**Hand-over after visit: farm-safety training centre**

The centre teaches new tractor drivers how a machine behaves on slopes and furrows, without risking anyone on a real one. They want a ride-in tractor driving simulator: a closed cab with real controls that pitches and rolls with the virtual ground. Sister centres would follow, so plan on **5 a year**.

**Use**
- One trainee up to 120 kg, climbing in from the left. No rise above 400 mm.
- Tilt of at least 10° nose up, nose down and to either side, at 30°/s or faster.
- View ahead, to both sides and behind. They stock 42-inch screens, 945 × 545 × 55 mm, with VESA 400 × 400 mounts, and want to use those. The instructor's screen has a VESA 100 mount.
- Controls as on their tractors: steering with 2.5 turns lock to lock, clutch, two brakes that can be coupled, accelerator, four-wheel drive, differential lock, main gear, range, shuttle, power take-off, hitch and parking brake.

**Safety**
- Trainee and instructor can each stop the motion. An opened door stops it too, but the trainee must always be able to get out.
- If the power fails, the cab stays where it is.
- The centre puts its own barrier round the machine.

**Site**
- Indoor hall, IP20. Bay of 4.0 × 4.0 m with the doors open, 3.0 m clear height while moving.
- The floor is up to 20 mm out of level, and nothing may be bolted to it.
- 230 V single phase from a 32 A socket, 5.5 kW at most. There is no three-phase supply.
- Under 1,500 kg, moved by their 2.5 t forklift.

**Upkeep**
Their own technician looks after it with hand tools. Wearing parts must come from the trade.

**Price**
They can pay about €65,000. That leaves us €35,000 for parts and made pieces.

The designer's answer:

## What a tilting cab asks for

I estimate 530 kg for cab, frame, screens and controls, so 650 kg moves with the trainee. Its centre lies about 0.9 m above the pivot and its inertia is about 650 × 1.1² = 790 kg m². I design for 12° of tilt.

- Holding 12°: 650 × 9.81 × 0.9 × sin 12° = 1.2 kN m.
- Accelerating at 4 rad/s², which reaches 30°/s in 0.13 s: 790 × 4 = 3.2 kN m.

The base may not be bolted down, and that sets the 4 rad/s². Tipping moment is (790 + 650 × 0.9 × 0.725) × 4 + 1,190 = 6.0 kN m. The weight holds it with 1,220 × 9.81 × 0.85 = 10 kN m.

## Two legs and a joint

| Option | At the brief's limits | Verdict |
|---|---|---|
| Six-legged platform | Six actuators and drivers; adds heave, sliding and yaw that nobody asks for | Too dear |
| Two hydraulic cylinders, bore 40, rod 25 | 4.7 kN on the rod's side takes 61 bar, so 70 with the valve; 2 × 1,257 mm² × 300 mm/s = 45 l/min, or 5.3 kW, besides 1.3 kW for screens, computer and controls | Over 5.5 kW |
| Two electric cylinders and a centre joint | Two motors, which at the same force and speed give 2 × 4.7 kN × 0.3 m/s / 0.85 = 3.3 kW; the joint carries the weight and blocks yaw | Chosen |

The joint crosses both axes 725 mm above the floor. The cylinders stand 520 mm behind it and 520 mm to each side, inside the dummy rear wheels. Moving together they pitch the cab; moving against each other they roll it.

Over ±12° the rod's lever about the pivot runs from 461 to 573 mm. The weakest place asks 4.35 / (2 × 0.461) = 4.7 kN of each rod. The slowest gives 333 / 573 = 0.58 rad/s, or 33°/s. An arm of 400 would ask 6.3 kN at full tilt; an arm of 700 would give only 27°/s even when level.

## Cylinders that reach up into a wheel

A 2 kW servomotor gives 9.55 N m at 2,000 rpm. Through a 1:1 toothed belt and a 25 × 10 ball screw that is 9.55 × 2π × 0.85 / 0.010 = 5.1 kN at 333 mm/s, and 15 kN at the motor's peak. The motor stands beside the barrel, because in line its 310 mm would add to the length. The lower pins lie in a well under the deck; above the deck they would lift the rod's eye by more than 125 mm.

The barrel's eight-sided bore keeps the nut from turning, so the thrust tube only slides. A gimbal with two 16 mm pins lets the cylinder lean both ways.

Limit switches act at −117 and +105 mm, and polyurethane buffers follow 13 and 10 mm later. Without power the cab asks 1.3 kN × 0.010 / 2π = 2.1 N m of each motor's brake.

## Where the peak force goes

The drivers can deliver 15 kN per rod in a hard stop, so the structure has to take that.

- **Joint bearings:** (2 × 15 + 6.4) / 2 = 18 kN each. A hard stop also throws the cab sideways with 2 × 15,000 × 0.573 / 790 × 650 × 0.9 = 13 kN, which one bearing may take lengthwise: 18 + 2.2 × 13 = 47 kN, against 60 kN at rest. They are spherical roller bearings, which forgive the small errors of welded plates.
- **Screw bearing:** 15 kN against 47 kN at rest.
- **Towers, 100 × 50 × 5 tube:** the eye stands 180 mm off the post's axis. 2.7 kN m over 31,600 mm³ plus 15 kN over 1,335 mm² gives 97 MPa. At full tilt the rod leans about 6° against the cab, which brings about 115 MPa. Yield is 235.
- **Long beams, 50 × 90 × 3 tube:** the rod pushes 375 mm behind the nearest cross beam of the joint. 15 kN × 375 mm over 18,200 mm³ gives 309 MPa, too much for the beam alone. The arch walls above stiffen it, but their share isn't worked out yet; if it falls short, the beams need a thicker wall.

## A cab that people can leave

The cab floor lies at 830 mm, too high for one rise, so a loose step and a fixed step lead up to the left door. The right door has a fixed step too. Both latches open from inside, and a coded magnetic switch on each door stops the platform. A hydraulic damper keeps a door from slamming on a tilted cab.

The screens sit in housings on the doors and behind the front and rear walls. Hinged hatches on gas struts reach the backs of the door and front screens. The whole rear housing lifts.

## Making five a year

No piece gets a hard tool. For roof, hood, half wheels and tyres I weigh injection moulding, hand laminate and vacuum forming. A mould can't be paid back by five sets a year, and laminate takes hours per piece. Forming needs one plug per shape, and asks for draft (4° on roof and hood) and rounded edges.

| Family | Material | Process, and what it asks |
|---|---|---|
| Base, pedestal, moving frame | S235 tube and plate | Sawn, laser cut, welded; bearing seats tapped and reamed after welding |
| Cab panels, cabinet, ducts | DC01, mostly 2 mm | Laser cut, folded; clinch or rivet nuts for screws |
| Cross, trunnions, bearing blocks | C45 | Milled, turned; journals ground |
| Barrel | 6063-T6 | Cylinder maker's extrusion, sawn and tapped |
| Cylinder caps, belt case, motor plate | 6061-T6 | Milled |
| Thrust tube | S355 | Turned, ground, hard chromed |
| Roof, hood, half tyres, discs | ABS | Vacuum formed, trimmed |
| Panes | Acrylic | Laser cut |
| Levers | S355 | Laser cut, one cranked on the brake |

Motors, drivers, ball screws, bearings, belts, rod ends, struts, hinges, latches, pedal bushes and springs, the gear gate and the steering's force-feedback unit are bought.

## Leads across a moving gap

The cabinet stands on the base's right edge and carries the instructor's screen and stop button. Motor leads run in a duct along the rear edge and hang slack to the plugs. Three hoses, for data, power and the stop loop, leave a centre duct behind the pedestal and rise in a bow to a tray under the cab floor. Clamps at both ends keep their pull off the terminals. A two-channel safety relay drops the contactor and lets the brakes fall in, and nothing moves until the reset button is pressed.

## Assembly and service

1. Weld and coat the base; fit feet, pedestal and centre joint.
2. Build each cylinder on the bench and pin it into its well.
3. Lower the welded cab onto the joint, screw the upper blocks from below, and bolt the rod ends into the towers.
4. Fit controls, screens, tray and seat, then wheels, hood, glazing and roof.
5. Fit and wire the cabinet; test earth, stops and brakes.

The technician sees both runs of each belt through sight holes, and reaches the lower pins through covered hand holes in the deck. Before a pin is drawn or a belt slackened, the cab must be held both ways, as its centre lies above the joint and the motors' brakes hold it only through the belts. So a lug stands on the deck 800 mm ahead of the joint and 535 mm to each side, with another above it under the sill, and a link is bolted between each pair: an M16 threaded rod with a rod end at both ends. Holding 12° asks 1.2 / (2 × 0.535) = 1.1 kN of each. The links come with the machine, with rods for 220 to 605 mm between the holes, so they fit at any tilt, up to the 13.5° or so at which a buffer holds the cab after a belt has broken.

## Check against the brief

| Target | Verdict |
|---|---|
| 10° each way | Met: 12° on either axis alone |
| 30°/s | Met: 33°/s at the slowest place |
| 120 kg trainee | To be tested with ballast: 4.7 kN calculated with the load's centre over the pivot, against 5.1 kN rated and 15 kN peak, of which tipping allows only part |
| Rise up to 400 mm | Met with the cab level: 303, 207 and 320 mm on the left, 270, 240 and 320 mm on the right |
| Screens, VESA 400 and 100 | To be checked on one of theirs: room for four of 945 × 545 × 55 mm whose rear 30 mm stay within 620 × 460 mm, on holes 400 mm apart each way; 100 × 100 mm on the instructor's arm |
| Controls, 2.5 turns | Met: six pedals, six levers, 900° |
| Stops, door switches, hold without power | Missed so far: a broken belt lets the cab run onto a buffer, and a hard stop can tip the base; what both still need stands below, and the tests come after it |
| Bay 4.0 × 4.0 m | Missed by 3 cm: about 3.3 m long and 3.5 m across open doors with the cab level, but as it may stop at 12° of roll to either side, the doors need 2 × (1.735 × cos 12° + 1.527 × sin 12°) = 4.03 m; door stops at 75° instead of 80° would bring that to 3.98 m |
| Height 3.0 m | Met: under 2.6 m when tilted |
| Floor 20 mm out of level | Met: feet raise a corner 25 mm |
| 230 V, 5.5 kW | To be tested: ratings add up to 5.3 kW before the drives' losses, which take more than the 0.2 kW left, so the controller must be set to cap both drives' draw at 5.5 − 1.3 = 4.2 kW; the motion asks 3.3 kW of the motors, which leaves 0.9 kW for losses |
| IP20 | To be tested with the finger probe |
| Under 1,500 kg | 1,100 kg estimated, to be weighed; the load's centre lies about 1 m along the forks, so check the truck's plate and add fork sleeves, as usual 1.2 m forks end just past it; over 45 mm forks the sleeves stand about 60 mm high, so the pockets are 72 mm high inside, where 52 would fall 8 short |
| Hand tools, trade spares | Missed in part: piston guides are made pieces; would the centre accept them from us? Ball screws, bearings, belts, struts, pedal bushes and pedal springs are bought; the bushes are rubbed down from 25 to 24.8 mm, so that they turn freely. Pressed bearings need a press, so a hand-screwed one comes with the machine |
| €35,000 | Not costed: bought parts need quotes, and made pieces their hours and material, before release; two motors instead of six, formed ABS and laser-cut sheet serve it |

Trade-offs I accept:

- Pitch and roll share the rods' stroke, so both at once reach just under 6° each.
- The brake sits on the motor. If a belt broke, the cab would run onto a buffer, so belts are inspected. Each ball screw must also get a power-off brake of its own, which may lengthen the cylinder, and a broken belt must cut that brake's power.
- A hard stop at peak thrust can rock the free-standing base, even tip it: the rods' 2 × 15 × 0.573 = 17 kN m exceeds the 10 kN m that holds it. Driver torque, brakes and buffers must be matched to that limit and tested, which may cost a wider base. The model that follows still lacks the screws' own brakes and this matching; both, the long beams' stress, the doors' stops and the centre's answer on piston guides hold up its release.
- The gaps under the cab are unguarded and rely on the barrier, so it must leave the instructor's place at the cabinet outside. A coded switch for its gate comes with the machine; the lead, in a 13 mm hose, enters the cabinet by a gland of its own and puts the switch in series with the instructor's stop button.
- The right door opens 560 mm above the deck, 160 more than a rise may be, so a second fixed step, 240 mm high, stands there and leaves 320 mm. With the nose right up, the door meets the cabinet before it is fully open. It still opens to about 65°, which leaves 1,119 − 1,144 × cos 65° − 44 = 590 mm between its edge and the front post.

design.py (build123d, millimetres) builds the pieces and their assembly, and ends with product, the parts list, where each made piece names the folder of its shop programs. Its other words: bodies: what moves as one, the first standing still; joins: how the copies of a body hold; joints: a tree, each at 0 in the pose drawn; stops: copies that meet at the end of a range; loops: pins that close a linkage; couples: gears, screws, belts and cables; springs: their two ends; cables: drawn only; order: each copy with the way it comes from, and how far; show: about six seconds of the product at work; beside: lies by the product; carries: the load of its use; yearly: how many are made in a year; spec: the ratings, loads, sizes and flows of such a product; drives: what moves each axis; tools: tool points with their payload. Part 1 of 7:

FILE: design.py
"""Ride-in tractor driving simulator: a closed cab that two electric cylinders pitch and roll about a centre joint.

The origin lies on the floor under the centre joint. The hood points to -x, the left door faces -y.
Panels of the cab's sides are sketched in (x, z), those of its ends in (y, z).
"""

import math
from functools import cache

from build123d import *


# ---------------------------------------------------------------- sizes

SHEET, BRACKET_T, STEP_T, TRIM_T, MAT_T, GUSSET_T = 2, 3, 3, 3, 4, 6  # cab and covers, brackets, steps, plastic trim, floor mat, gussets
POST_WALL, ROOF_RAIL_WALL, TOWER_WALL = 2, 3, 5
CLEAR = {3: 3.4, 4: 4.5, 5: 5.5, 6: 6.6, 8: 9, 10: 11, 12: 13.5}  # clearance holes
CLINCH, GROMMET, SHELL_HOLE = 6.4, 20, 6.6  # holes for an M5 clinch nut, for a grommet, and for an M5 screw in a formed shell
RIVET, RIVET_L = {4: 6, 5: 7, 6: 9}, {4: 10.5, 5: 11.5, 6: 14}  # blind rivet nuts: hole and length
UNIT_STANDOFF, UNIT_UP = 7.1, 8  # flush standoffs M4 under the boxed units
EDGING = 1.5  # rubber over each cut edge that leads pass
PITCH = {3: 0.5, 4: 0.7, 5: 0.8, 6: 1, 8: 1.25, 10: 1.5, 12: 1.75, 20: 2.5}

# Axes
PIVOT = 725  # height of the centre joint, 455 over the deck
ARM = 520  # from each axis to the cylinders
EYE = 1220  # height of the rod ends
TILT = 12  # takes the rods from -115 to 103
TRIP, STROKE = (-117, 105), (-130, 115)  # limit switches, then buffers, stop the cab before it meets the base

# Base
BASE_X0, BASE_X1, BASE_Y0, BASE_Y1 = -1500, 1100, -950, 1320
DECK, DECK_T, DECK_SEAM = 270, 3, -215
RAIL_W, RAIL_H, RAIL_WALL = 60, 160, 3
BASE_Z = DECK - DECK_T - RAIL_H
MEMBER_X = (-800, DECK_SEAM, 215)
FOOT_IN, FOOT_PLATE_T, FOOT_HOLE = 100, 12, 45
FEET = [(x, y) for x in (BASE_X0 + FOOT_IN, BASE_X1 - FOOT_IN) for y in (BASE_Y0 + FOOT_IN, (BASE_Y0 + BASE_Y1) / 2, BASE_Y1 - FOOT_IN)]
POCKET_X, POCKET_W, POCKET_H, POCKET_L = (-705, 305), 320, 75, 300  # high enough for fork sleeves
WELL_W, WELL_T, WELL_X0, WELL_X1 = 240, 4, MEMBER_X[2] + RAIL_W / 2, BASE_X1 - RAIL_W
HAND_HOLES, HAND_HOLE, HAND_HOLE_SCREW = [(ARM - 190, s * ARM) for s in (-1, 1)], (125, 170), 103  # a hand reaches each cylinder's lower pin
HAND_HOLE_SCREWS = [(x, y + s * HAND_HOLE_SCREW) for x, y in HAND_HOLES for s in (-1, 1)]
DUCT_X, DUCT_H, DUCT_Y1, ENTRY_W, ENTRY_H, ENTRY_Z = 985, 80, 990, 130, 36, 48
DUCT_SCREWS = [(DUCT_X - 14, y) for y in (-850, -250, 300, 850)]
TRUNK_X0, TRUNK_Y, TRUNK_W, TRUNK_H, HOSE_X = 230, 80, 130, 45, 330
HOSE_WAY = (110, 90, 16)  # clear length, width and corner radius
TRUNK_SCREWS = [(x, TRUNK_Y + s * (TRUNK_W / 2 + 14)) for x in (300, 880) for s in (-1, 1)]
COVER_X, COVER_Y, COVER_L, COVER_W, COVER_H = -1240, 150, 440, 520, 50
COVER_SCREWS = [(COVER_X + a * 160, COVER_Y + b * (COVER_W / 2 + 14)) for a in (-1, 1) for b in (-1, 1)]
STEP_X, STEP_Y, STEP_L, STEP_W, STEP_H = -445, -730, 590, 340, 240
STEP_SCREWS = [(STEP_X + a * 170, s * (STEP_Y + STEP_W / 2 + 16)) for s in (1, -1) for a in (-1, 1)]  # the left step's come first
STOOL_X, STOOL_Y, STOOL_L, STOOL_W, STOOL_H, TREAD_T = -460, -1215, 660, 520, 298, 5
PROP_X, PROP_EYE = MEMBER_X[0], 28  # lugs for the links that hold the cab while a cylinder is out, and the height of their holes

# Pedestal and centre joint
FLANGE_T, PAD_W = 12, MEMBER_X[2] - MEMBER_X[1] - RAIL_W
FOOT_FLANGE_D, FOOT_PCD, PEDESTAL_D, PEDESTAL_H = 360, 322, 280, 268
FLANGE_D, FLANGE_PCD, NECK_D, CAP_D, PIPE_WALL = 340, 314, 220, 235, 5
FLANGE_Z = DECK + FLANGE_T + PEDESTAL_H
BLOCK_H, BLOCK_W, BLOCK_T, BLOCK_IN, BLOCK_FOOT, BLOCK_EAR = 70, 84, 46, 50, 124, 22  # bearing blocks
BLOCK_SCREW, BLOCK_ROW, DOWEL_D, DOWEL_L, DOWEL_OUT, JOINT_PLATE_T = 51, 13, 8, 30, 12, 15
CAP_Z = PIVOT - BLOCK_H - JOINT_PLATE_T
CROSS_W, CROSS_H, CROSS_R, TRUNNION_D, TRUNNION_FIT, TRUNNION_IN, COLLAR_D, BLOCK_BORE = 92, 56, 12, 30, 32, 28, 37, 54
BEARING_2206, BEARING_6004, BEARING_2052 = (30, 38, 62, 25), (20, 27, 42, 12), (20, 30, 52, 28)  # bore, inner ring, outside, width
SEAT_FIT, JOURNAL_FIT, GRINDING = 0.02, 0.01, 0.1  # outer rings are pressed, N7; journals are ground to k5 from this stock
BLOCK_DOWELS = [(a * BLOCK_SCREW, b * (BLOCK_IN + BLOCK_T / 2)) for b in (-1, 1) for a in (-1, 1)]
BLOCK_SCREWS = [(x, y + s * BLOCK_ROW) for x, y in BLOCK_DOWELS for s in (-1, 1)]

SWAY_Z, LEAN_Z, GIMBAL_W, GIMBAL_END, PIN_D, LUG_T, LUG_GAP = 145, 181, 40, 22, 16, 10, 0.4
LUG_IN = GIMBAL_W / 2 + LUG_GAP
CASE_Z0, CASE_Z1, CASE_ROOF, CASE_COVER_T, TIE_SEAT, TIE_SINK, BEARING_PILOT = 225, 300, 22, 10, 15, 15, 3
CASE_X0, CASE_X1, CASE_W, CASE_ROOM, BELT_SPAN = -58, 244, 140, 44, 152
CASE_SCREWS = [(x, s * 58) for x in (-40, 60, 152) for s in (-1, 1)]
PULLEY_Z, PULLEY_H, PULLEY_D, PULLEY_TEETH, BELT_W, BELT_SET, END_TAP = 244, 30, 75, 30, 20, 4, 16  # HTD 8M
MOTOR_PLATE_X0, MOTOR_PLATE_T, CASE_STEP, SIGHT_D = 62, 18, 47, 10
PLATE_SCREWS = [(BELT_SPAN + a * 77, b * 57) for a in (-1, 1) for b in (-1, 1)]
SIGHT_HOLES = [((CASE_STEP + MOTOR_PLATE_X0) / 2, s * PULLEY_D / 2) for s in (-1, 1)]
SHAFT_END = PULLEY_Z + 0.5 - CASE_Z1  # short of the pulley's face, so that the end washer clamps it
MOTOR_W, MOTOR_PILOT, MOTOR_PCD, MOTOR_SHAFT, MOTOR_FLANGE_T, MOTOR_H = 130, 110, 145, 22, 14, 310  # servo frame 130
POWER_PLUG_Z, ENCODER_PLUG_Z, PLUG_OUT = 385, 540, 185
FOOT_CAP_W, FOOT_CAP_H, HEAD_H, CAP_R, SHAFT_HOLE, PILOT_DEEP, CASE_TAP = 90, 35, 40, 6, 40, 6.5, 20
BARREL_W, BARREL_BORE, BARREL_CORNER, BARREL_L, GROOVE_AT, GROOVE_W, GROOVE_DEEP = 80, 66, 51, 560, 13, 5, 3.5
BARREL_Z0 = CASE_Z1 + FOOT_CAP_H
BARREL_Z1 = BARREL_Z0 + BARREL_L
TIE_SCREWS = [(a * 31, b * 31) for a in (-1, 1) for b in (-1, 1)]
SPIGOT_D, SPIGOT_H = BARREL_BORE - 0.4, 3  # foot cap and head centre in the barrel
BUFFER_H, SCREW_D, SCREW_LEAD, SCREW_TOP, SCREW_END_D, SCREW_NUT_H = 30, 25, 10, 725, 16, 9.6
NUT_Z, NUT_FLANGE_T, NUT_D, NUT_PCD, GUIDE_T, SLEEVE_D = BARREL_Z0 + BUFFER_H - STROKE[0], 12, 40, 51, 12, 8
PISTON_Z0, PISTON_Z1, PISTON_D, MAGNET_Z = NUT_Z + NUT_FLANGE_T + GUIDE_T, BARREL_Z1 - BUFFER_H - STROKE[1], 60, 660
PISTON_THREAD, PISTON_THREAD_L, PLUG_THREAD, PLUG_THREAD_L, FINE = 36, 25, 30, 22, 1.5
TUBE_D, TUBE_BORE, PLUG_FLANGE, PLUG_TOP = 40, 28, 12, EYE - 53
TUBE_Z0, TUBE_Z1 = PISTON_Z1 - PISTON_THREAD_L, PLUG_TOP - PLUG_FLANGE
TUBE_L, TUBE_TAP, PLUG_D, PISTON_BORE, PISTON_TAP, NUT_ROOM, RELIEF = TUBE_Z1 - TUBE_Z0, 26, 39, NUT_D + 0.1, 30, 60, (4, 1.1)  # a thread relief: wide, deep
MAGNET_HOLE, MAGNET_DEEP, MAGNET_TURN = 8.1, 4.5, 250  # the magnet looks at the switches' groove
BREATHER_D, BREATHER_Z = 8, NUT_Z + NUT_FLANGE_T / 2 - BARREL_Z0
HOOK_HOLE, HOOK_DEEP = 5.2, 4  # for the pin spanners that draw piston, tube and plug together
BUSH_D, BUSH_H, WIPER_D, WIPER_H = 44, 30, 48, 7
BALL_W, BALL_D, EYE_BOLT = 25, 35, 20  # rod end M20 x 1.5

# Moving frame
FLOOR, FLOOR_T, BEAM_W, BEAM_H, BEAM_WALL, BEAM_Y = 830, 3, 50, 90, 3, 365
FRAME_Z = FLOOR - FLOOR_T - BEAM_H
EYE_SPACER = (EYE_BOLT + 0.2, 25, (BEAM_W - BALL_W) / 2)  # bore, outside, length
TOWER_TOP, TOWER_W, TOWER_T, TOWER_Z0, GUSSET_REACH, GUSSET_RISE = 1290, 100, 8, 1080, 190, 200
TRAY_X, TRAY_L, TRAY_W, TRAY_H = -790, 560, 680, 145
TRAY_SCREWS = [(x, s * BEAM_Y) for x in (-860, -560) for s in (-1, 1)]
TRAY_LIP, TRAY_LID_L = 42, 127  # the lid shuts the tray's mains in, ahead of the front beam
TRAY_LID_X = TRAY_X - (TRAY_L - TRAY_LID_L) / 2
TRAY_LID_SCREWS = [(TRAY_LID_X, s * BEAM_Y) for s in (-1, 1)]
RISER_X, HARNESS_Y, HARNESS_Z = -822, 235, 712  # where the leads pass the floor and enter the tray
RISER_WAY, TRAY_WAY, DASH_SIDE_WAY, DASH_TOP_WAY = (132, 120, 12), (150, 28, 10), (96, 50, 10), (40, 90, 12)
TRAY_WAY_Y, DASH_SIDE_AT = HARNESS_Y + 10, (-852, FLOOR + 33)
TRUNKING_W, TRUNKING_H, TRUNKING_WALL = 38, 25, 1.2
FLOOR_RUN, POST_RUN, ROOF_RUN, FLOOR_RUN_X = (140, 455), (905, 2170), (-715, 345), -871  # trunking, from and to

# Cab
CAB_X0, CAB_X1, CAB_Y, EAVE, KNEE, LEAN = -941, 808, 560, 2256, 1559, 7.5
WALL_Y, ARCH_Y, POST = CAB_Y - SHEET, BEAM_Y + BEAM_W / 2, 40
CROSS_BEAM_X = (-145, 145, CAB_X1 - BEAM_W / 2, -480)  # the last lies under the footwell
FENDER_X, FENDER_Z, FENDER_R, FENDER_Y, FENDER_END, LIP_W, LIP_START = 580, 876, 603, 590, 43, 24, 164
WHEEL_X, WHEEL_Z, TYRE_R, TYRE_W, TYRE_WALL, TYRE_SEAT, LUGS = 550, 903, 520, 246, 2.8, 228, 8
DISC_R, DISC_WALL, RIM_BOLT_R, HUB_BOLT_R, HUB_R = 283, 2.6, 238, 85, 33
RIM_BOLTS, HUB_BOLTS = (30, 150, 90), (25, 68, 112, 155)
ROOF_TOP, ROOF_WALL, ROOF_R, ROOF_ROOT, BRIM = 2395, 3.3, 4900, 7, 25
ROOF_SCREWS = [(x, s * 549) for s in (-1, 1) for x in (-760, -290, 180, 675, 715)]
HOOD_Z, HOOD_TOP, HOOD_NOSE, HOOD_Y, HOOD_WALL, HOOD_R = 960, 1360, -1862, 290, 2.8, 4200
VENT_X, VENT_Z = -1560, 185
HOOD_DRAFT, HOOD_CORNER, HOOD_LAP, HOOD_SCREW_X = 4, 170, 30, (-1020, -1330, -1640)
SEAL_T, FOAM_T, PANE_T, SEAL_W, PANE_IN = 3, 4.5, 5, 30, 12  # fixed panes are bonded on rubber; doors and hatches squeeze foam to the same height
QUARTER_X0, QUARTER_X1, QUARTER_Z0, QUARTER_Z1 = 446, 719, 1547, 2177
HATCH_W, HATCH_H, REAR_HATCH_Z, FRONT_HATCH_Z, HATCH_HINGE_Y = 790, 605, 1868, 1890, 260
REAR_POD_W, REAR_POD_Z0, REAR_POD_Z1, REAR_POD_D = 880, 1460, 2200, 92
POD_PIVOT_Z, POD_PIVOT_OUT, POD_SWING, POD_LOCK_Z = 2184, 58, 65, 1515  # the rear pod lifts as a whole
HATCH_AXIS, HATCH_SWING, FRONT_STRUT_Y = 16, 80, 425
HATCH_STRUT, POD_STRUT = ((410, 0), (95, 10)), ((520, -42), (100, -38))  # a strut's fixed and moving eye: down and out from the hatch's axis
EYE_W, EYE_PIN, PIVOT_BOSS, STRUT_FOOT_T = 12, 8, 20, 4
SCREEN_W, SCREEN_H, SCREEN_T, SCREEN_Z, SCREEN_X, VESA, SCREEN_RAIL_T = 945, 545, 55, 1885, -270, 400, 4  # 42 inches, VESA 400
LAMP_D, LAMP_L, REAR_LAMP, FRONT_LAMP = 85, 85, (490, 2292), (-955, 520, 2318)
LAMP_ARM_L, LAMP_ARM_W, LAMP_ARM_H = 83, 50, 48
BEACON_X, BEACON_Y, BEACON_Z = 695, -580, 2322
SIGNAL_Y, TAIL_Z, INDICATOR_Z = 492, 1528, 1662
CORNER_PLATE_W, CORNER_PLATE_Z0, CORNER_PLATE_Z1 = 38, 1455, 1665
BOX_W, BOX_H, BOX_D, BOX_Z = 244, 416, 154, 1248
MIRROR_FOOT, MIRROR_AT, MIRROR_ARM_Z, MIRROR_TOP, MIRROR_ROD = (-850, 2000), (-1008, 800), 2124, 2010, 12
GRAB_L, GRAB_OUT, GRAB_D, GRAB_R, GRAB_AT = 340, 55, 14, 25, (-862, 1760)

# Doors
DOOR_X0, DOOR_X1, DOOR_TOP, DOOR_TUBE, DOOR_WAIST, DOOR_SWING = -782, 335, 2252, 25, 1470, 80
DOOR_ARC_X, DOOR_ARC_Z, DOOR_ARC_R, DOOR_BOW = 505, 877, 613, 68
DOOR_Y = CAB_Y + SEAL_T + DOOR_TUBE  # inside of the skin
POD_D, POD_X0, POD_X1, POD_Z0, POD_Z1, POD_RISE, POD_FLARE, POD_CHIN = 70, -749, 186, 1491, 2251, 39, 100, 50
POD_Y = DOOR_Y + SHEET + POD_D
DOOR_HATCH = [(-702, 1556), (150, 1556), (150, 2231), (-702, 2195)]
DOOR_HATCH_HINGE, DOOR_STRUTS = 298, (-466, 431)  # aft along the hatch's top edge, from its middle
HINGE_X, HINGE_Y, HINGE_Z = 362, 612, (1645, 2160)
HANDLE_X, HANDLE_Z, HANDLE_SCREW, HANDLE_TAIL, BUTTON_UP, LOCK_BARREL, STRIKER_Y = -676, 1293, 26, -85, 75, 20, 538
LATCH_Z = HANDLE_Z + BUTTON_UP
DOOR_DAMPER, DAMPER_SCREW_X = ((362, -342), (162, -52)), (-130, 0, 130)  # its fixed and moving eye: forward and out from the hinge
DOOR_EARTH, POST_EARTH_Z = (270, 1680), 1840
INTERLOCK_Z, INTERLOCK_W, INTERLOCK_L, INTERLOCK_SEAT, INTERLOCK_SCREWS = 1120, 25, 88, 7, [(0, -39), (0, 39)]  # an open door stops the platform
LOOP_WALL, LOOP_ALONG, LOOP_Z, LOOP_D, LOOP_SLOT = (410, 2000), 80, 2080, 13, (24, 44)  # the hose from the cab to the door

# Driver's place
DASH_Y, COLUMN_TILT, COLUMN_FOOT, DASH_SEAT, DASH_TOP = 130, 35, (-519, 1260), 115, (-705, 1525)
COLUMN_PLATE, COLUMN_PLATE_T, COLUMN_D, COLUMN_BORE, COLUMN_L = 190, 6, 50, 38, 250
COLUMN_SCREWS = [(a * 82, b * 82) for a in (-1, 1) for b in (-1, 1)]
FEEDBACK_SCREWS = [(a * 48, b * 48) for a in (-1, 1) for b in (-1, 1)]
COLUMN_TOP = COLUMN_PLATE_T + COLUMN_L
SHAFT_Z0, SHAFT_END_D, HUB_D, HUB_L, STEER, JOINT_SCREW_Z, KEY_HOLE = 60, 12, 16, 30, 450, (21, 69), 8
PEDAL_X, BRAKE_BOLT_AT, BRAKE_BOLT_L, BRAKE_BOLT_THROW = -660, (26, 110), 88, 14
PEDALS = {"clutch": (PEDAL_X, -250), "four-wheel drive": (PEDAL_X, -400), "left brake": (PEDAL_X, 215), "right brake": (PEDAL_X, 315), "accelerator": (PEDAL_X, 440), "differential lock": (-380, 440)}
PEDAL_Z, PEDAL_T, PEDAL_OFF, PEDAL_TRAVEL, PEDAL_STOP_R, PEDAL_STOP_D, PAD_AT, PAD_TILT = 80, 8, 14, 15, 70, 12, (70, 170), 20
SPRING_X, SPRING_L, SPRING_FREE, SPRING_D, SPRING_WIRE, SPRING_COILS = -70, 70, 78, 22, 3, 11
PEDAL_SENSOR, PAD_PLATE_T, PEDAL_HUB = (-42, 12.5), 4, (12.05, 18.05, 24.8)  # the hub: bore, outside, length
CONSOLE_X, CONSOLE_Y, CONSOLE_L, CONSOLE_H, CONSOLE_D, CHEEK_T = -10, 320, 410, 350, 65, 6
CONSOLE_SCREWS = [(a * (CONSOLE_L / 2 + 14), z) for a in (-1, 1) for z in (60, 290)]
TRUNK_DROP_Y, SENSOR_BOX, SENSOR_BOX_AT, SWITCH_DROP = 290, (130, 40, 24), (-128, 300), (260, 306)
TRUNK_DROPS = [(x, s * y) for x, y in ((CONSOLE_X, TRUNK_DROP_Y), SWITCH_DROP) for s in (-1, 1)]
SWITCH_PANEL_X, SWITCH_PANEL_Y, SWITCH_PANEL_Z, SWITCH_PANEL_W = (140, 290), 478, 1450, 130  # on each fender, beside the rider's elbow
SWITCH_HOLES = [(175, 0), (245, -33), (245, 33)]
HOSES, HOSE_UP = ((22, 0), (14, -22), (6, 19)), 25  # size and lane of the three hoses to the cab, and their height in a clamp
CLAMP_SCREWS, CLAMP_PLATE_T, CLAMP_SEAT, CLAMP_X = [(0, -38), (0, 32)], 8, 32, (420, 138, -145)  # one clamp in the duct and two under the cab
LEVERS = {"shuttle": "Lever-1", "power take-off": "Cranked lever-1", "parking brake": "Lever-2", "hitch": "Hitch lever-1", "range": "Lever-3"}
CRANK_AT, CRANK, HITCH_R = 130, 30, 66
GEAR_Z, GEAR_OUT, GATE_TOP, GATE_SELECT, GEAR_KNOB, GEAR_SCREWS = 290, 20, 60, 16, (62, 225), [(-25, 10), (25, 10)]
LEVER_STEP, LEVER_Z, LEVER_T, LEVER_W, LEVER_L, LEVER_THROW, DETENT_R, VANE_R, NYLON_T = 125, 240, 8, 20, 320, 15, 40, 62, 1.6
PLUNGER_GAP, SENSOR_GAP = 0.5, 0.8  # to the lever; both are set by their threads
SEAT_X, SEAT_BOX_L, SEAT_BOX_W, SEAT_BOX_H = 75, 600, 400, 220
SEAT_SCREWS = [(a * 275, b * 150) for a in (-1, 1) for b in (-1, 1)]
CAB_FAN = (-197, 1100)  # draws fresh air through the hood; it leaves by slots in the floor
SPEAKERS = [(-250, 1180), (250, 1180)]
BOARD_L, BOARD_W, BOARD_T, BOARD_AT, BOARD_UP = 160, 80, 1.6, (-150, 0), 8
BOARD_SCREWS = [(a * (BOARD_L / 2 - 5), b * (BOARD_W / 2 - 5)) for a in (-1, 0, 1) for b in (-1, 1)]
BOARD_PORTS = {"left": (-36, 30), "right": (30, 30), "supply": (62, -31), "out": (-36, -30)}
TRAY_EARTH = (240, -100)
TRAY_UNITS = {"Acquisition unit": ((-140, -190), (170, 110, 30)), "Cab supply": ((120, -190), (160, 100, 38)), "Video converter": ((0, 200), (260, 120, 34)),
              "Pedal box": ((-140, -295), (160, 40, 24)), "Lamp relay": ((120, -295), (130, 60, 30)), "Stop terminals": ((120, 295), (80, 40, 30))}

# Cabinet
CABINET_X0, CABINET_X1, CABINET_Y0, CABINET_Y1, CABINET_TOP = 290, BASE_X1, DUCT_Y1, BASE_Y1 - SHEET, 1125
CABINET_SCREWS = [(x, y) for x in (CABINET_X0 + 40, CABINET_X1 - 170) for y in (CABINET_Y0 + 50, CABINET_Y1 - 90)]
DOOR_SCREWS = [(x, z) for x in (CABINET_X0 + 18, CABINET_X1 - 18) for z in (340, 700, 1060)]
PANEL_UP, PANEL_SCREWS = 14, [(x, z) for x in (CABINET_X0 + 55, CABINET_X1 - 65) for z in (730, 1085)]
PANEL_EARTH = (990, 760)
DRIVERS, DRIVER_SIZE = [(420, 900), (535, 900)], (90, 200, 190)
DIN_X, DIN_L, DIN_Z = 810, 380, (820, 1000)  # top-hat rail 35 x 7.5
MODULES = {"Breaker": (690, 0, 36), "Branch breaker": (719, 0, 18), "Mains filter": (765, 0, 70), "Contactor": (850, 0, 55), "Terminal block": (925, 0, 60), "PLC": (720, 1, 130), "Safety relay": (820, 1, 23), "Cabinet supply": (900, 1, 60)}  # x, rail, width
COMPUTER_AT, COMPUTER_SIZE = (610, 1175), (430, 200, 410)
FAN_X, FAN_Z, LOCK_AT, ISOLATOR_AT, INLET_AT, GATE_INLET, GLAND_D = (410, 550, 690), 1000, (1068, 1085), (1170, 900), (1280, 340), (1280, 400), 25  # mains, and the switch of the barrier's gate
DESK_CONTROLS = [(y, 1034) for y in (1260, 1180, 1110)]  # stop, reset and keyboard socket, under the instructor's screen
FAN_BORE, FAN_HOLES = 114, [(a * 52.5, b * 52.5) for a in (-1, 1) for b in (-1, 1)]
CABINET_EARTH, BASE_EARTH, FRAME_EARTH, BOSS_D, BOSS_H = (1000, 1240), (1000, 1280), (-560, -156), 25, 12
MAST_AT, MAST_H, DISPLAY_AT, DISPLAY_TURN, DISPLAY_TILT = (930, 1045), 330, (1178, 1075, 1628), 12, 11
MAST_D, FOOT_LOCK_Z, COLLAR_LOCK_Z = 35, (40,), (195, 230)  # set screws hold the mast in its foot and the arm on the mast


# ---------------------------------------------------------------- sketches and features

CUT = Mode.SUBTRACT
SIDE, END = Plane.XZ, Plane.YZ  # sketches in (x, z) rise toward -y, those in (y, z) toward +x


def sin(degrees):
    return math.sin(math.radians(degrees))


def cos(degrees):
    return math.cos(math.radians(degrees))


def tan(degrees):
    return math.tan(math.radians(degrees))


def polar(radius, degrees, x=0, y=0):
    return (x + radius * cos(degrees), y + radius * sin(degrees))


def ring_of(diameter, count, start=0):
    return [polar(diameter / 2, start + k * 360 / count) for k in range(count)]


def shifted(points, x, y):
    return [(p[0] + x, p[1] + y, *p[2:]) for p in points]


def outline(*points):
    """A face through (x, y); (x, y, r) is a rounded corner, and (x, y, "arc") lies on an arc between its neighbours."""
    spots, path = [Vector(*p[:2]) for p in points], []
    for k, p in enumerate(points):
        if len(p) < 3 or not p[2] or p[2] == "arc":
            path.append((spots[k], p[-1] == "arc"))
            continue
        back, on = (spots[k - 1] - spots[k]).normalized(), (spots[(k + 1) % len(spots)] - spots[k]).normalized()
        half = back.get_angle(on) / 2
        crown = spots[k] + (back + on).normalized() * (p[2] / sin(half) - p[2])
        path += [(spots[k] + back * (p[2] / tan(half)), False), (crown, True), (spots[k] + on * (p[2] / tan(half)), False)]
    edges = []
    for k, (spot, on_arc) in enumerate(path):
        after, next_on_arc = path[(k + 1) % len(path)]
        if on_arc:
            edges.append(Edge.make_three_point_arc(path[k - 1][0], spot, after))
        elif not next_on_arc and (after - spot).length > 1e-6:
            edges.append(Edge.make_line(spot, after))
    face = Face(Wire(edges))
    return face if face.normal_at().Z > 0 else -face


def rect(x0, x1, y0, y1, r=0):
    return outline((x0, y0, r), (x1, y0, r), (x1, y1, r), (x0, y1, r))


def oblong(w, h, r=0, x=0, y=0):
    return rect(x - w / 2, x + w / 2, y - h / 2, y + h / 2, r)


def disc(d, x=0, y=0):
    return Face(Wire.make_circle(d / 2, Plane((x, y, 0))))


def hexagon(across):
    return outline(*ring_of(across / cos(30), 6))


def octagon(across, corner):
    """A square whose corners are cut off where x + y reaches corner."""
    a, b = across / 2, corner - across / 2
    return [(a, -b), (a, b), (b, a), (-b, a), (-a, b), (-a, -b), (-b, -a), (b, -a)]


def band(inner, outer, start, end, x=0, y=0):
    """A stretch of a ring between two radii and two angles."""
    mid = (start + end) / 2
    return outline(polar(outer, start, x, y), (*polar(outer, mid, x, y), "arc"), polar(outer, end, x, y), polar(inner, end, x, y), (*polar(inner, mid, x, y), "arc"), polar(inner, start, x, y))


def inset(points, by):
    """The corners of an anticlockwise outline, moved in; their radii follow."""
    spots, moved = [Vector(*p[:2]) for p in points], []
    for k, p in enumerate(points):
        a, b = (spots[k] - spots[k - 1]).normalized(), (spots[(k + 1) % len(spots)] - spots[k]).normalized()
        spot = spots[k] + Vector(-a.Y - b.Y, a.X + b.X) * (by / (1 + a.dot(b)))
        moved.append((spot.X, spot.Y, max(p[2] - by * math.copysign(1, a.cross(b).Z), 4) if len(p) > 2 else 0))
    return moved


def strip(points, t, r=None):
    """The section of a sheet that is bent along this middle line, with inside radius r."""
    r, spots, sides = r or t, [Vector(*p) for p in points], {1: [], -1: []}
    ways = [(b - a).normalized() for a, b in zip(spots, spots[1:])]
    for k, spot in enumerate(spots):
        a, b = ways[max(k - 1, 0)], ways[min(k, len(ways) - 1)]
        for s, side in sides.items():
            p = spot + Vector(-a.Y - b.Y, a.X + b.X) * (s * t / 2 / (1 + a.dot(b)))
            side.append((p.X, p.Y, 0 if k in (0, len(ways)) else r if s * a.cross(b).Z > 0 else r + t))
    return outline(*sides[-1], *sides[1][::-1])


def slab(faces, z0, z1, on=Plane.XY, mode=Mode.ADD):
    """Extrudes one face or several from z0 to z1 above a plane."""
    faces = faces if isinstance(faces, list) else [faces]
    extrude([on.offset(z0) * face for face in faces], z1 - z0, dir=on.z_dir, mode=mode)


def holes(points, d, z0, z1, on=Plane.XY):
    slab([disc(d, *p) for p in points], z0, z1, on, CUT)


def turned(profile, on=Plane.XY, mode=Mode.ADD):
    """Revolves a profile in (radius, height) about a plane's normal."""
    revolve(on * (Plane.XZ * outline(*profile)), Axis(on.origin, on.z_dir), mode=mode)


def tapped(points, d, depth, top, on=Plane.XY, way=-1):
    """Blind threads from the face at top, each over a tap drill's hole that goes three pitches further."""
    core, end = (d - PITCH[d]) / 2, depth + 3 * PITCH[d]
    for p in points:
        spot = Plane(on.from_local_coords((*p, top)), z_dir=on.z_dir * way)
        turned([(0, 0), (d / 2, 0), (d / 2, depth), (core, depth), (core, end), (0, end + core * 0.6)], spot, CUT)


def pan(corners, t, walls, relief=0):
    """A tray folded from one sheet: its outer face lies on z = 0 inside the anticlockwise corners.
    walls: for each edge None, or (depth, flare, lip); flare leans the wall out, and a lip lies flat at the rim, outward."""
    spots, n = [Vector(*c) for c in corners], len(corners)
    ways = [(spots[(k + 1) % n] - spots[k]).normalized() for k in range(n)]
    angles = [math.degrees(math.atan2(w[0], w[1])) if w else 0 for w in walls]
    backs = [2 * t * tan(a / 2) for a in angles]
    flat = [spots[k] + (ways[k] * backs[k - 1] - ways[k - 1] * backs[k]) / ways[k - 1].cross(ways[k]).Z for k in range(n)]
    slab(outline(*[(p.X, p.Y) for p in flat]), 0, t)
    for k, wall in enumerate(walls):
        if not wall:
            continue
        (depth, flare, lip), angle, way, length = wall, angles[k], ways[k], (flat[(k + 1) % n] - flat[k]).length
        out, root = Vector(way.Y, -way.X), (1.5 * t * tan(angle / 2), t / 2)
        rise = depth - t / 2 - (t / 2 if lip else t / 2 * cos(angle))
        tip = (root[0] + rise / tan(angle), root[1] + rise)
        line = [(0, t / 2), root, tip] + ([(tip[0] + t / 2 + lip, tip[1])] if lip else [])
        slab(strip(line, t), relief - length, -relief, Plane(flat[k], out, -way))
        slope, leg = out * cos(angle) + Vector(0, 0, sin(angle)), rise / sin(angle) - root[0]
        face = Plane(flat[k] + out * root[0] + Vector(0, 0, root[1]) + slope * root[0], way, way.cross(slope))
        for other, at, sign in ((k - 1, relief, -1), ((k + 1) % n, length - relief, 1)):
            if walls[other] and walls[other][1]:  # the wall widens to meet a flared neighbour
                widen = relief + 0.95 * walls[other][1] * min(1, tan(abs(way.get_angle(ways[other])) / 2))
                slab(outline((at, 0), (at + sign * widen, leg), (at, leg)), -t / 2, t / 2, face)


def tray(w, h, t, depth, lips=(0, 0, 0, 0)):
    """A square-walled pan about the origin; lips and walls run -y, +x, +y, -x, and None leaves a wall out."""
    pan([(-w / 2, -h / 2), (w / 2, -h / 2), (w / 2, h / 2), (-w / 2, h / 2)], t, [None if lip is None else (depth, 0, lip) for lip in lips])


def tube(w, h, wall, length, mitres=(0, 0)):
    """Box tube along x about the origin, w along y; a mitre moves its end by tan x y."""
    slab(oblong(w, h, 2 * wall), -length / 2 - w, length / 2 + w, END)
    slab(oblong(w - 2 * wall, h - 2 * wall, wall), -length / 2 - w, length / 2 + w, END, CUT)
    (a, b), half = (tan(m) * w for m in mitres), length / 2
    slab(outline((-half - a, -w), (half - b, -w), (half + b, w), (-half + a, w)), -h, h, mode=Mode.INTERSECT)


def sleeve(bore, d, z0, z1, on=Plane.XY):
    turned([(bore / 2, z0), (d / 2, z0), (d / 2, z1), (bore / 2, z1)], on)


def softened(face, z0, z1, r, on=Plane.XY):
    """A block whose upper edges are rounded."""
    block = Solid.extrude(Pos(0, 0, z0) * face, (0, 0, z1 - z0))
    add(on * block.fillet(r, block.edges().group_by(Axis.Z)[-1]))


def wire_form(points, r, section):
    """Sweeps a section along a polyline whose corners have the radius r."""
    with BuildLine(mode=Mode.PRIVATE) as line:
        FilletPolyline(*points, radius=r)
    path = line.wire()
    sweep(Plane(points[0], z_dir=Vector(points[1]) - Vector(points[0])) * section, path)


def thread(d, start, end, male=False, pitch=None):
    return {"male": male, "d": d, "pitch": pitch or PITCH[d], "from": list(start), "to": list(end)}


# ---------------------------------------------------------------- standard parts

CAP_HEAD = {3: (5.5, 2.5), 4: (7, 3), 5: (8.5, 4), 6: (10, 5), 8: (13, 6), 10: (16, 8)}  # ISO 4762: head, key
BUTTON_HEAD = {4: (7.6, 2.5), 5: (9.5, 3), 6: (10.5, 4), 8: (14, 5)}  # ISO 7380: head, key
HEX = {6: (10, 4, 5.2), 8: (13, 5.3, 6.8), 10: (16, 6.4, 8.4), 12: (18, 7.5, 10.8), 20: (30, 12.5, 18)}  # flats, bolt head, nut


@cache
def make_cap_screw(d, length):
    head, key = CAP_HEAD[d]
    with BuildPart() as part:
        turned([(0, -length), (d / 2, -length), (d / 2, 0), (head / 2, 0), (head / 2, d), (0, d)])
        slab(hexagon(key), d / 2, d, mode=CUT)
    return part.part


@cache
def make_button_screw(d, length):
    head, key = BUTTON_HEAD[d]
    with BuildPart() as part:
        turned([(0, -length), (d / 2, -length), (d / 2, 0), (head / 2, 0), (head / 2, 0.08 * d), (head * 0.4, 0.35 * d, "arc"), (head * 0.22, 0.55 * d), (0, 0.55 * d)])
        slab(hexagon(key), 0.2 * d, d, mode=CUT)
    return part.part


@cache
def make_set_screw(d, length):
    with BuildPart() as part:
        slab(disc(d), -length, 0)
        slab(hexagon(d / 2), -length / 2, 0, mode=CUT)
    return part.part


@cache
def make_hex_bolt(d, length):
    with BuildPart() as part:
        slab(disc(d), -length, 0)
        slab(hexagon(HEX[d][0]), 0, HEX[d][1])
    return part.part


@cache
def make_nut(d, height=None):
    with BuildPart() as part:
        slab(hexagon(HEX[d][0]), 0, height or HEX[d][2])
        holes([(0, 0)], d, 0, 30)
    return part.part


@cache
def make_lock_nut(d):
    """ISO 7040: a nylon ring in the collar grips the thread."""
    flats, _, height = HEX[d]
    with BuildPart() as part:
        slab(hexagon(flats), 0, height)
        turned([(0, height), (0.47 * flats, height), (0.4 * flats, height + 0.3 * d), (0, height + 0.3 * d)])
        holes([(0, 0)], d, 0, 30)
    return part.part


@cache
def make_panel_nut(d):
    with BuildPart() as part:
        slab(hexagon(d + 5), 0, 5)
        holes([(0, 0)], d, 0, 5)
    return part.part


@cache
def make_clinch_nut():
    with BuildPart() as part:
        turned([(2.5, -0.9), (CLINCH / 2, -0.9), (CLINCH / 2, 0), (4.35, 0), (4.35, 2), (2.5, 2)])
    return part.part


@cache
def make_rivet_nut(d):
    """Flush with z = 0, and threaded over its last 1.3 d; the bulge that setting makes behind the sheet is not drawn"""
    r, length = RIVET[d] / 2, RIVET_L[d]
    with BuildPart() as part:
        turned([(d / 2, -length), (r, -length), (r, 0), (d / 2 + 0.4, 0), (d / 2 + 0.4, 1.3 * d - length), (d / 2, 1.3 * d - length)])
    return part.part


@cache
def make_grommet(sheet=SHEET):
    """Its groove takes the sheet under z = 0."""
    r = GROMMET / 2
    with BuildPart() as part:
        turned([(7, 2.5), (7, -sheet - 3), (r - 1, -sheet - 3), (r + 1.2, -sheet - 0.6), (r + 1.2, -sheet), (r, -sheet), (r, 0), (13, 0), (13, 2.5, 1)])
    return part.part


def edged(way, x=0, y=0, by=EDGING):
    """The cut-out round a clear way for leads."""
    w, h, r = way
    return oblong(w + 2 * by, h + 2 * by, r + by, x, y)


@cache
def make_edging(way, sheet=SHEET):
    """A channel of rubber round a cut-out; it takes the sheet under z = 0."""
    with BuildPart() as part:
        slab(edged(way), -sheet, 0)
        for z in (-sheet - EDGING, 0):
            slab(edged(way, by=EDGING + 1.5), z, z + EDGING)
        slab(oblong(*way), -sheet - EDGING, EDGING, mode=CUT)
    return part.part


@cache
def make_trunking(run):
    """Along x, with its back on z = 0; it is drawn with its lid on"""
    with BuildPart() as part:
        slab(oblong(TRUNKING_W, TRUNKING_H, 0, 0, TRUNKING_H / 2), 0, run[1] - run[0], END)
        slab(oblong(TRUNKING_W - 2 * TRUNKING_WALL, TRUNKING_H - 2 * TRUNKING_WALL, 0, 0, TRUNKING_H / 2), 0, run[1] - run[0], END, CUT)
    return part.part


@cache
def make_ring(bore, d, height):
    """Washers, spacers, bushes and the rings of bearings."""
    with BuildPart() as part:
        sleeve(bore, d, 0, height)
    return part.part


@cache
def make_pin(d, length):
    with BuildPart() as part:
        slab(disc(d), 0, length)
    return part.part


@cache
def make_shoulder_screw(d, length, screw, reach):
    """ISO 7379: the shoulder stands on z = 0."""
    with BuildPart() as part:
        turned([(0, -reach), (screw / 2, -reach), (screw / 2, 0), (d / 2 - 0.02, 0), (d / 2 - 0.02, length), (d * 0.8, length), (d * 0.8, length + d * 0.7), (0, length + d * 0.7)])
        slab(hexagon(d / 2), length + d * 0.25, length + d, mode=CUT)
    return part.part


@cache
def make_pin_clip():
    """DIN 6799, for a groove of 12."""
    with BuildPart() as part:
        sleeve(12, 23, 0, 1.3)
        slab(outline((0, -5), (12, -6), (12, 6), (0, 5)), 0, 1.3, mode=CUT)
    return part.part


def inner_ring(bearing):
    return make_ring(bearing[0], bearing[1], bearing[3])


def outer_ring(bearing):
    return make_ring(bearing[1] + 0.1, bearing[2], bearing[3])


@cache
def make_sensor(d, length):
    """A threaded barrel whose face lies on z = 0, with its lead's gland behind."""
    with BuildPart() as part:
        turned([(0, 0), (d / 2, 0), (d / 2, length), (d / 4, length + 6), (0, length + 6)])
    return part.part


@cache
def make_unit(w, h, depth):
    """A boxed unit with a screw ear at each end, and a row of terminals on top."""
    with BuildPart() as part:
        softened(oblong(w, h, 4), 0, depth - 8, 2)
        slab(oblong(w * 0.7, 12, 0, 0, h / 2 - 16), depth - 8, depth)
        slab(oblong(w + 40, min(h - 10, 40), 3), 0, 3)
        holes(ears(w), CLEAR[4], 0, 3)
    return part.part


def ears(w):
    return [(-w / 2 - 12, 0), (w / 2 + 12, 0)]


# ---------------------------------------------------------------- base


@cache
def make_side_rail():
    with BuildPart() as part:
        tube(RAIL_W, RAIL_H, RAIL_WALL, BASE_X1 - BASE_X0 - RAIL_W, (45, -45))
    return part.part


@cache
def make_end_rail():
    with BuildPart() as part:
        tube(RAIL_W, RAIL_H, RAIL_WALL, BASE_Y1 - BASE_Y0 - RAIL_W, (45, -45))
    return part.part


@cache
def make_cross_member():
    with BuildPart() as part:
        tube(RAIL_W, RAIL_H, RAIL_WALL, BASE_Y1 - BASE_Y0 - 2 * RAIL_W)
    return part.part


@cache
def make_front_deck():
    with BuildPart() as part:
        slab(rect(BASE_X0, DECK_SEAM, BASE_Y0, BASE_Y1), 0, DECK_T)
        holes(COVER_SCREWS + STEP_SCREWS, RIVET[5], 0, DECK_T)
        holes(FEET[0:3:2], FOOT_HOLE, 0, DECK_T)
        slab(oblong(COVER_L - 100, COVER_W - 100, 20, COVER_X, COVER_Y), 0, DECK_T, mode=CUT)  # hand hole
    return part.part


@cache
def make_rear_deck():
    with BuildPart() as part:
        slab(rect(DECK_SEAM, BASE_X1, BASE_Y0, BASE_Y1), 0, DECK_T)
        slab([rect(ARM - 95, ARM + 280, y - 100, y + 100, 20) for y in (-ARM, ARM)], 0, DECK_T, mode=CUT)
        slab(oblong(PAD_W + 1, PAD_W + 1, 5), 0, DECK_T, mode=CUT)
        slab([oblong(*HAND_HOLE, 20, *at) for at in HAND_HOLES], 0, DECK_T, mode=CUT)
        holes(DUCT_SCREWS + TRUNK_SCREWS + HAND_HOLE_SCREWS, RIVET[5], 0, DECK_T)
        holes(CABINET_SCREWS, RIVET[6], 0, DECK_T)
        holes(shifted(ears(COMPUTER_SIZE[0]), *COMPUTER_AT), 12, 0, DECK_T)
    return part.part


@cache
def make_hand_hole_cover():
    with BuildPart() as part:
        slab(oblong(HAND_HOLE[0] + 20, 2 * HAND_HOLE_SCREW + 24, 10), 0, SHEET)
        holes([(0, s * HAND_HOLE_SCREW) for s in (-1, 1)], CLEAR[5], 0, SHEET)
    return part.part


@cache
def make_foot_plate():
    reach = FOOT_IN - RAIL_W
    with BuildPart() as part:
        slab(oblong(2 * reach, 2 * reach, 4), 0, FOOT_PLATE_T)
        holes([(0, 0)], 20, 0, FOOT_PLATE_T)
    return part.part


def gusset(foot, height):
    with BuildPart() as part:
        slab(outline((0, 0), (foot, 0), (foot, 12), (12, height), (0, height)), 0, GUSSET_T)
    return part.part


@cache
def make_foot_gusset():
    """Ties a middle foot's plate to the whole height of the rail"""
    return gusset(74, 132)


@cache
def make_levelling_foot():
    with BuildPart() as part:
        turned([(0, 0), (48, 0), (48, 8), (40, 16, "arc"), (16, 24), (14, 34), (10, 34), (10, 150), (0, 150)])
        slab(hexagon(24), 26, 38)
    return part.part


@cache
def make_fork_pocket():
    w, t = (POCKET_W - BRACKET_T) / 2, BRACKET_T
    with BuildPart() as part:
        slab(strip([(-w, POCKET_H), (-w, t / 2), (w, t / 2), (w, POCKET_H)], t), -POCKET_L / 2, POCKET_L / 2, SIDE)
    return part.part


@cache
def make_well():
    """The trough under the deck in which a cylinder stands"""
    w = (WELL_W - WELL_T) / 2
    with BuildPart() as part:
        slab(strip([(-w, RAIL_H), (-w, WELL_T / 2), (w, WELL_T / 2), (w, RAIL_H)], WELL_T), 0, WELL_X1 - WELL_X0, END)
    return part.part


@cache
def make_well_lug():
    w, low = WELL_W / 2 - WELL_T, BASE_Z + WELL_T - SWAY_Z
    with BuildPart() as part:
        slab(outline((6 - w, low), (w - 6, low), (w, low + 6), (w, -8), (40, -8, 10), (13, 18, 16), (-13, 18, 16), (-40, -8, 10), (-w, -8), (-w, low + 6)), 0, LUG_T)
        holes([(0, 0)], PIN_D, 0, LUG_T)
    return part.part


@cache
def make_prop_lug():
    """Its foot lies at y = 0; a link between two of these holds the cab for service."""
    with BuildPart() as part:
        slab(outline((-30, 0), (30, 0), (17, PROP_EYE), (0, PROP_EYE + 17, "arc"), (-17, PROP_EYE)), 0, LUG_T)
        holes([(0, PROP_EYE)], PIN_D + 1, 0, LUG_T)
    return part.part


@cache
def make_pedestal_pad():
    with BuildPart() as part:
        slab(oblong(PAD_W, PAD_W, 5), 0, FLANGE_T)
        holes([(0, 0)], 200, 0, FLANGE_T)
        holes(ring_of(FOOT_PCD, 8, 22.5), 10, 0, FLANGE_T)
    return part.part


def duct_line():
    t = SHEET / 2
    return [(DUCT_X - 26, t), (DUCT_X + t, t), (DUCT_X + t, DUCT_H - t), (1045, DUCT_H - t), (BASE_X1 - 2, 0.6)]


@cache
def make_rear_duct():
    with BuildPart() as part:
        slab(strip(duct_line(), SHEET), -DUCT_Y1, -BASE_Y0 - SHEET, SIDE)
        holes(DUCT_SCREWS, CLEAR[5], 0, SHEET)
        slab([oblong(ENTRY_W, ENTRY_H, 10, y, ENTRY_Z) for y in (-ARM, ARM)] + [oblong(116, 32, 8, TRUNK_Y, 24)], DUCT_X, DUCT_X + SHEET, END, CUT)
    return part.part


@cache
def make_cable_entry():
    """Grips a cylinder's three leads where they enter the duct."""
    with BuildPart() as part:
        slab(oblong(ENTRY_W + 8, ENTRY_H + 8, 14), 0, 4)
        slab(oblong(ENTRY_W, ENTRY_H, 10), -SHEET, 0)
        slab(oblong(ENTRY_W + 4, ENTRY_H + 4, 12), -SHEET - 2, -SHEET)
        slab([oblong(20, 12.5, 6, -32), oblong(18, 8.5, 4, 18), oblong(12, 4.5, 2, 47)], -SHEET - 2, 4, mode=CUT)
    return part.part


@cache
def make_duct_cap():
    with BuildPart() as part:
        slab(outline((DUCT_X, 0), (BASE_X1, 0), (1045.5, DUCT_H, 4), (DUCT_X, DUCT_H, 4)), 0, SHEET)
    return part.part


@cache
def make_clamp_plate():
    with BuildPart() as part:
        slab(oblong(20, 86, 2, 0, -3), 0, CLAMP_PLATE_T)
        holes(CLAMP_SCREWS, 5, 0, CLAMP_PLATE_T)
    return part.part


@cache
def make_hose_clamp():
    """Takes the pull of the hoses' bow off their terminals; its two halves, which squeeze them, are drawn as one and just clear"""
    with BuildPart() as part:
        slab(oblong(20, 86, 2, 0, -3), CLAMP_PLATE_T, CLAMP_SEAT + 8)
        slab([disc(d + 0.2, lane, HOSE_UP) for d, lane in HOSES], -10, 10, END, CUT)
        holes(CLAMP_SCREWS, CLEAR[5], CLAMP_PLATE_T, CLAMP_SEAT)
        holes(CLAMP_SCREWS, 10, CLAMP_SEAT, CLAMP_SEAT + 8)
    return part.part


@cache
def make_centre_duct():
    """Built upside down, like the other covers: z = 0 is its top."""
    length = DUCT_X - 28 - TRUNK_X0
    with BuildPart() as part:
        with Locations((TRUNK_X0 + length / 2, 0)):
            add(trunk_shell(length))
        holes([(x, TRUNK_Y - y) for x, y in TRUNK_SCREWS], CLEAR[5], 0, TRUNK_H)
        slab(edged(HOSE_WAY, HOSE_X), 0, SHEET, mode=CUT)
    return part.part


def trunk_shell(length):
    with BuildPart() as part:
        tray(length, TRUNK_W, SHEET, TRUNK_H, (26, None, 26, 0))
    return part.part


@cache
def make_front_cover():
    with BuildPart() as part:
        tray(COVER_L, COVER_W, SHEET, COVER_H, (26, 0, 26, 0))
        holes(shifted(COVER_SCREWS, -COVER_X, -COVER_Y), CLEAR[5], 0, COVER_H)
    return part.part


@cache
def make_fixed_step():
    with BuildPart() as part:
        tray(STEP_L, STEP_W, STEP_T, STEP_H, (28, 0, 0, 0))
        holes([(x - STEP_X, STEP_Y - y) for x, y in STEP_SCREWS[:2]], CLEAR[5], STEP_T, STEP_H)
    return part.part


@cache
def make_loose_step():
    """Top, front and back in one piece; the two ends are welded in."""
    w, t = (STOOL_W - STEP_T) / 2, STEP_T
    with BuildPart() as part:
        slab(strip([(-w, 0), (-w, STOOL_H - t / 2), (w, STOOL_H - t / 2), (w, 0)], t), t - STOOL_L / 2, STOOL_L / 2 - t, END)
    return part.part


@cache
def make_step_end():
    with BuildPart() as part:
        slab(outline((-STOOL_W / 2, 0), (STOOL_W / 2, 0), (STOOL_W / 2, STOOL_H, 6), (-STOOL_W / 2, STOOL_H, 6)), 0, STEP_T)
    return part.part


@cache
def make_step_rib():
    """Stiffens the top from below"""
    w = STOOL_W / 2 - STEP_T
    with BuildPart() as part:
        slab(outline((-w, -70), (w, -70), (w, -6), (w - 6, 0), (6 - w, 0), (-w, -6)), 0, STEP_T)
    return part.part


@cache
def make_step_tread():
    with BuildPart() as part:
        slab(oblong(STOOL_L - 8, STOOL_W - 8, 5), 0, TREAD_T)
    return part.part


# ---------------------------------------------------------------- pedestal and centre joint


@cache
def make_foot_flange():
    with BuildPart() as part:
        sleeve(230, FOOT_FLANGE_D, 0, FLANGE_T)
        holes(ring_of(FOOT_PCD, 8, 22.5), CLEAR[10], 0, FLANGE_T)
    return part.part


@cache
def make_pedestal_tube():
    return make_ring(PEDESTAL_D - 2 * PIPE_WALL, PEDESTAL_D, PEDESTAL_H)


@cache
def make_pedestal_flange():
    with BuildPart() as part:
        sleeve(190, FLANGE_D, 0, FLANGE_T)
        holes(ring_of(FLANGE_PCD, 6), CLEAR[10], 0, FLANGE_T)
    return part.part


@cache
def make_neck():
    return make_ring(NECK_D - 2 * PIPE_WALL, NECK_D, CAP_Z - FLANGE_Z - 2 * FLANGE_T)


@cache
def make_neck_cap():
    with BuildPart() as part:
        slab(disc(CAP_D), 0, JOINT_PLATE_T)
        holes(BLOCK_SCREWS, 10, 0, JOINT_PLATE_T)
        holes(BLOCK_DOWELS, DOWEL_D, 0, JOINT_PLATE_T)
    return part.part


def block_outline():
    w, foot, ear = BLOCK_W / 2, BLOCK_FOOT / 2, BLOCK_EAR - BLOCK_H
    return outline((-foot, -BLOCK_H), (foot, -BLOCK_H), (foot, ear), (w, ear), (w, 0), (0, w, "arc"), (-w, 0), (-w, ear), (-foot, ear))

@cache
def make_bearing_block():
    """The seat opens toward z = 0; the foot lies at y = -BLOCK_H, on bare steel."""
    seat, width = BEARING_2206[2] - SEAT_FIT, BEARING_2206[3]
    with BuildPart() as part:
        slab(block_outline(), 0, BLOCK_T)
        turned([(0, 0), (seat / 2 + 0.5, 0), (seat / 2, 0.5), (seat / 2, width), (BLOCK_BORE / 2, width), (BLOCK_BORE / 2, BLOCK_T), (0, BLOCK_T)], mode=CUT)
        holes([(a * BLOCK_SCREW, BLOCK_T / 2 + b * BLOCK_ROW) for a in (-1, 1) for b in (-1, 1)], CLEAR[10], BLOCK_H - BLOCK_EAR, BLOCK_H, SIDE)
        holes([(s * BLOCK_SCREW, BLOCK_T / 2) for s in (-1, 1)], DOWEL_D, BLOCK_H - BLOCK_EAR, BLOCK_H, SIDE)
    return part.part


@cache
def make_cross():
    with BuildPart() as part:
        slab(oblong(CROSS_W, CROSS_W, CROSS_R), -CROSS_H / 2, CROSS_H / 2)
        for on in (SIDE, END):
            holes([(0, 0)], TRUNNION_FIT, -CROSS_W / 2, CROSS_W / 2, on)
    return part.part


def trunnion_profile(stock=0):
    """From the end in the cross, over the collar at z = 0, to the end in the bearing."""
    fit, seat, collar, end = TRUNNION_FIT / 2 + 0.025, (TRUNNION_D + JOURNAL_FIT) / 2 + stock, BLOCK_IN - CROSS_W / 2, BLOCK_IN - CROSS_W / 2 + BEARING_2206[3]
    return [(fit - 1, -TRUNNION_IN), (fit, 2 - TRUNNION_IN), (fit, 0), (COLLAR_D / 2, 0), (COLLAR_D / 2, collar), (seat, collar), (seat, end - 1), (seat - 1, end)]


@cache
def make_trunnion():
    profile = trunnion_profile()
    with BuildPart() as part:
        turned([(0, profile[0][1]), *profile, (0, profile[-1][1])])
    return part.part


# ---------------------------------------------------------------- electric cylinder


@cache
def make_gimbal_block():
    rise = LEAN_Z - SWAY_Z
    with BuildPart() as part:
        slab(oblong(GIMBAL_W, GIMBAL_W), -GIMBAL_END, rise + GIMBAL_END)
        holes([(0, 0)], PIN_D + 2, -GIMBAL_W / 2, GIMBAL_W / 2, END)
        holes([(0, rise)], PIN_D + 2, -GIMBAL_W / 2, GIMBAL_W / 2, SIDE)
    return part.part


PIN_GRIP = 2 * (LUG_IN + LUG_T) + LUG_GAP


def gimbal_pin_profile():
    """From the head, past the groove of a DIN 6799 clip, to the tip."""
    r, groove = PIN_D / 2 - 0.025, -PIN_GRIP
    return [(10.5, 4), (11, 3.5), (11, 0), (r, 0), (r, groove), (6, groove), (6, groove - 1.35), (r, groove - 1.35), (r, groove - 4), (r - 1, groove - 5)]


@cache
def make_gimbal_pin():
    profile = gimbal_pin_profile()
    with BuildPart() as part:
        turned([(0, profile[0][1]), *profile, (0, profile[-1][1])])
    return part.part
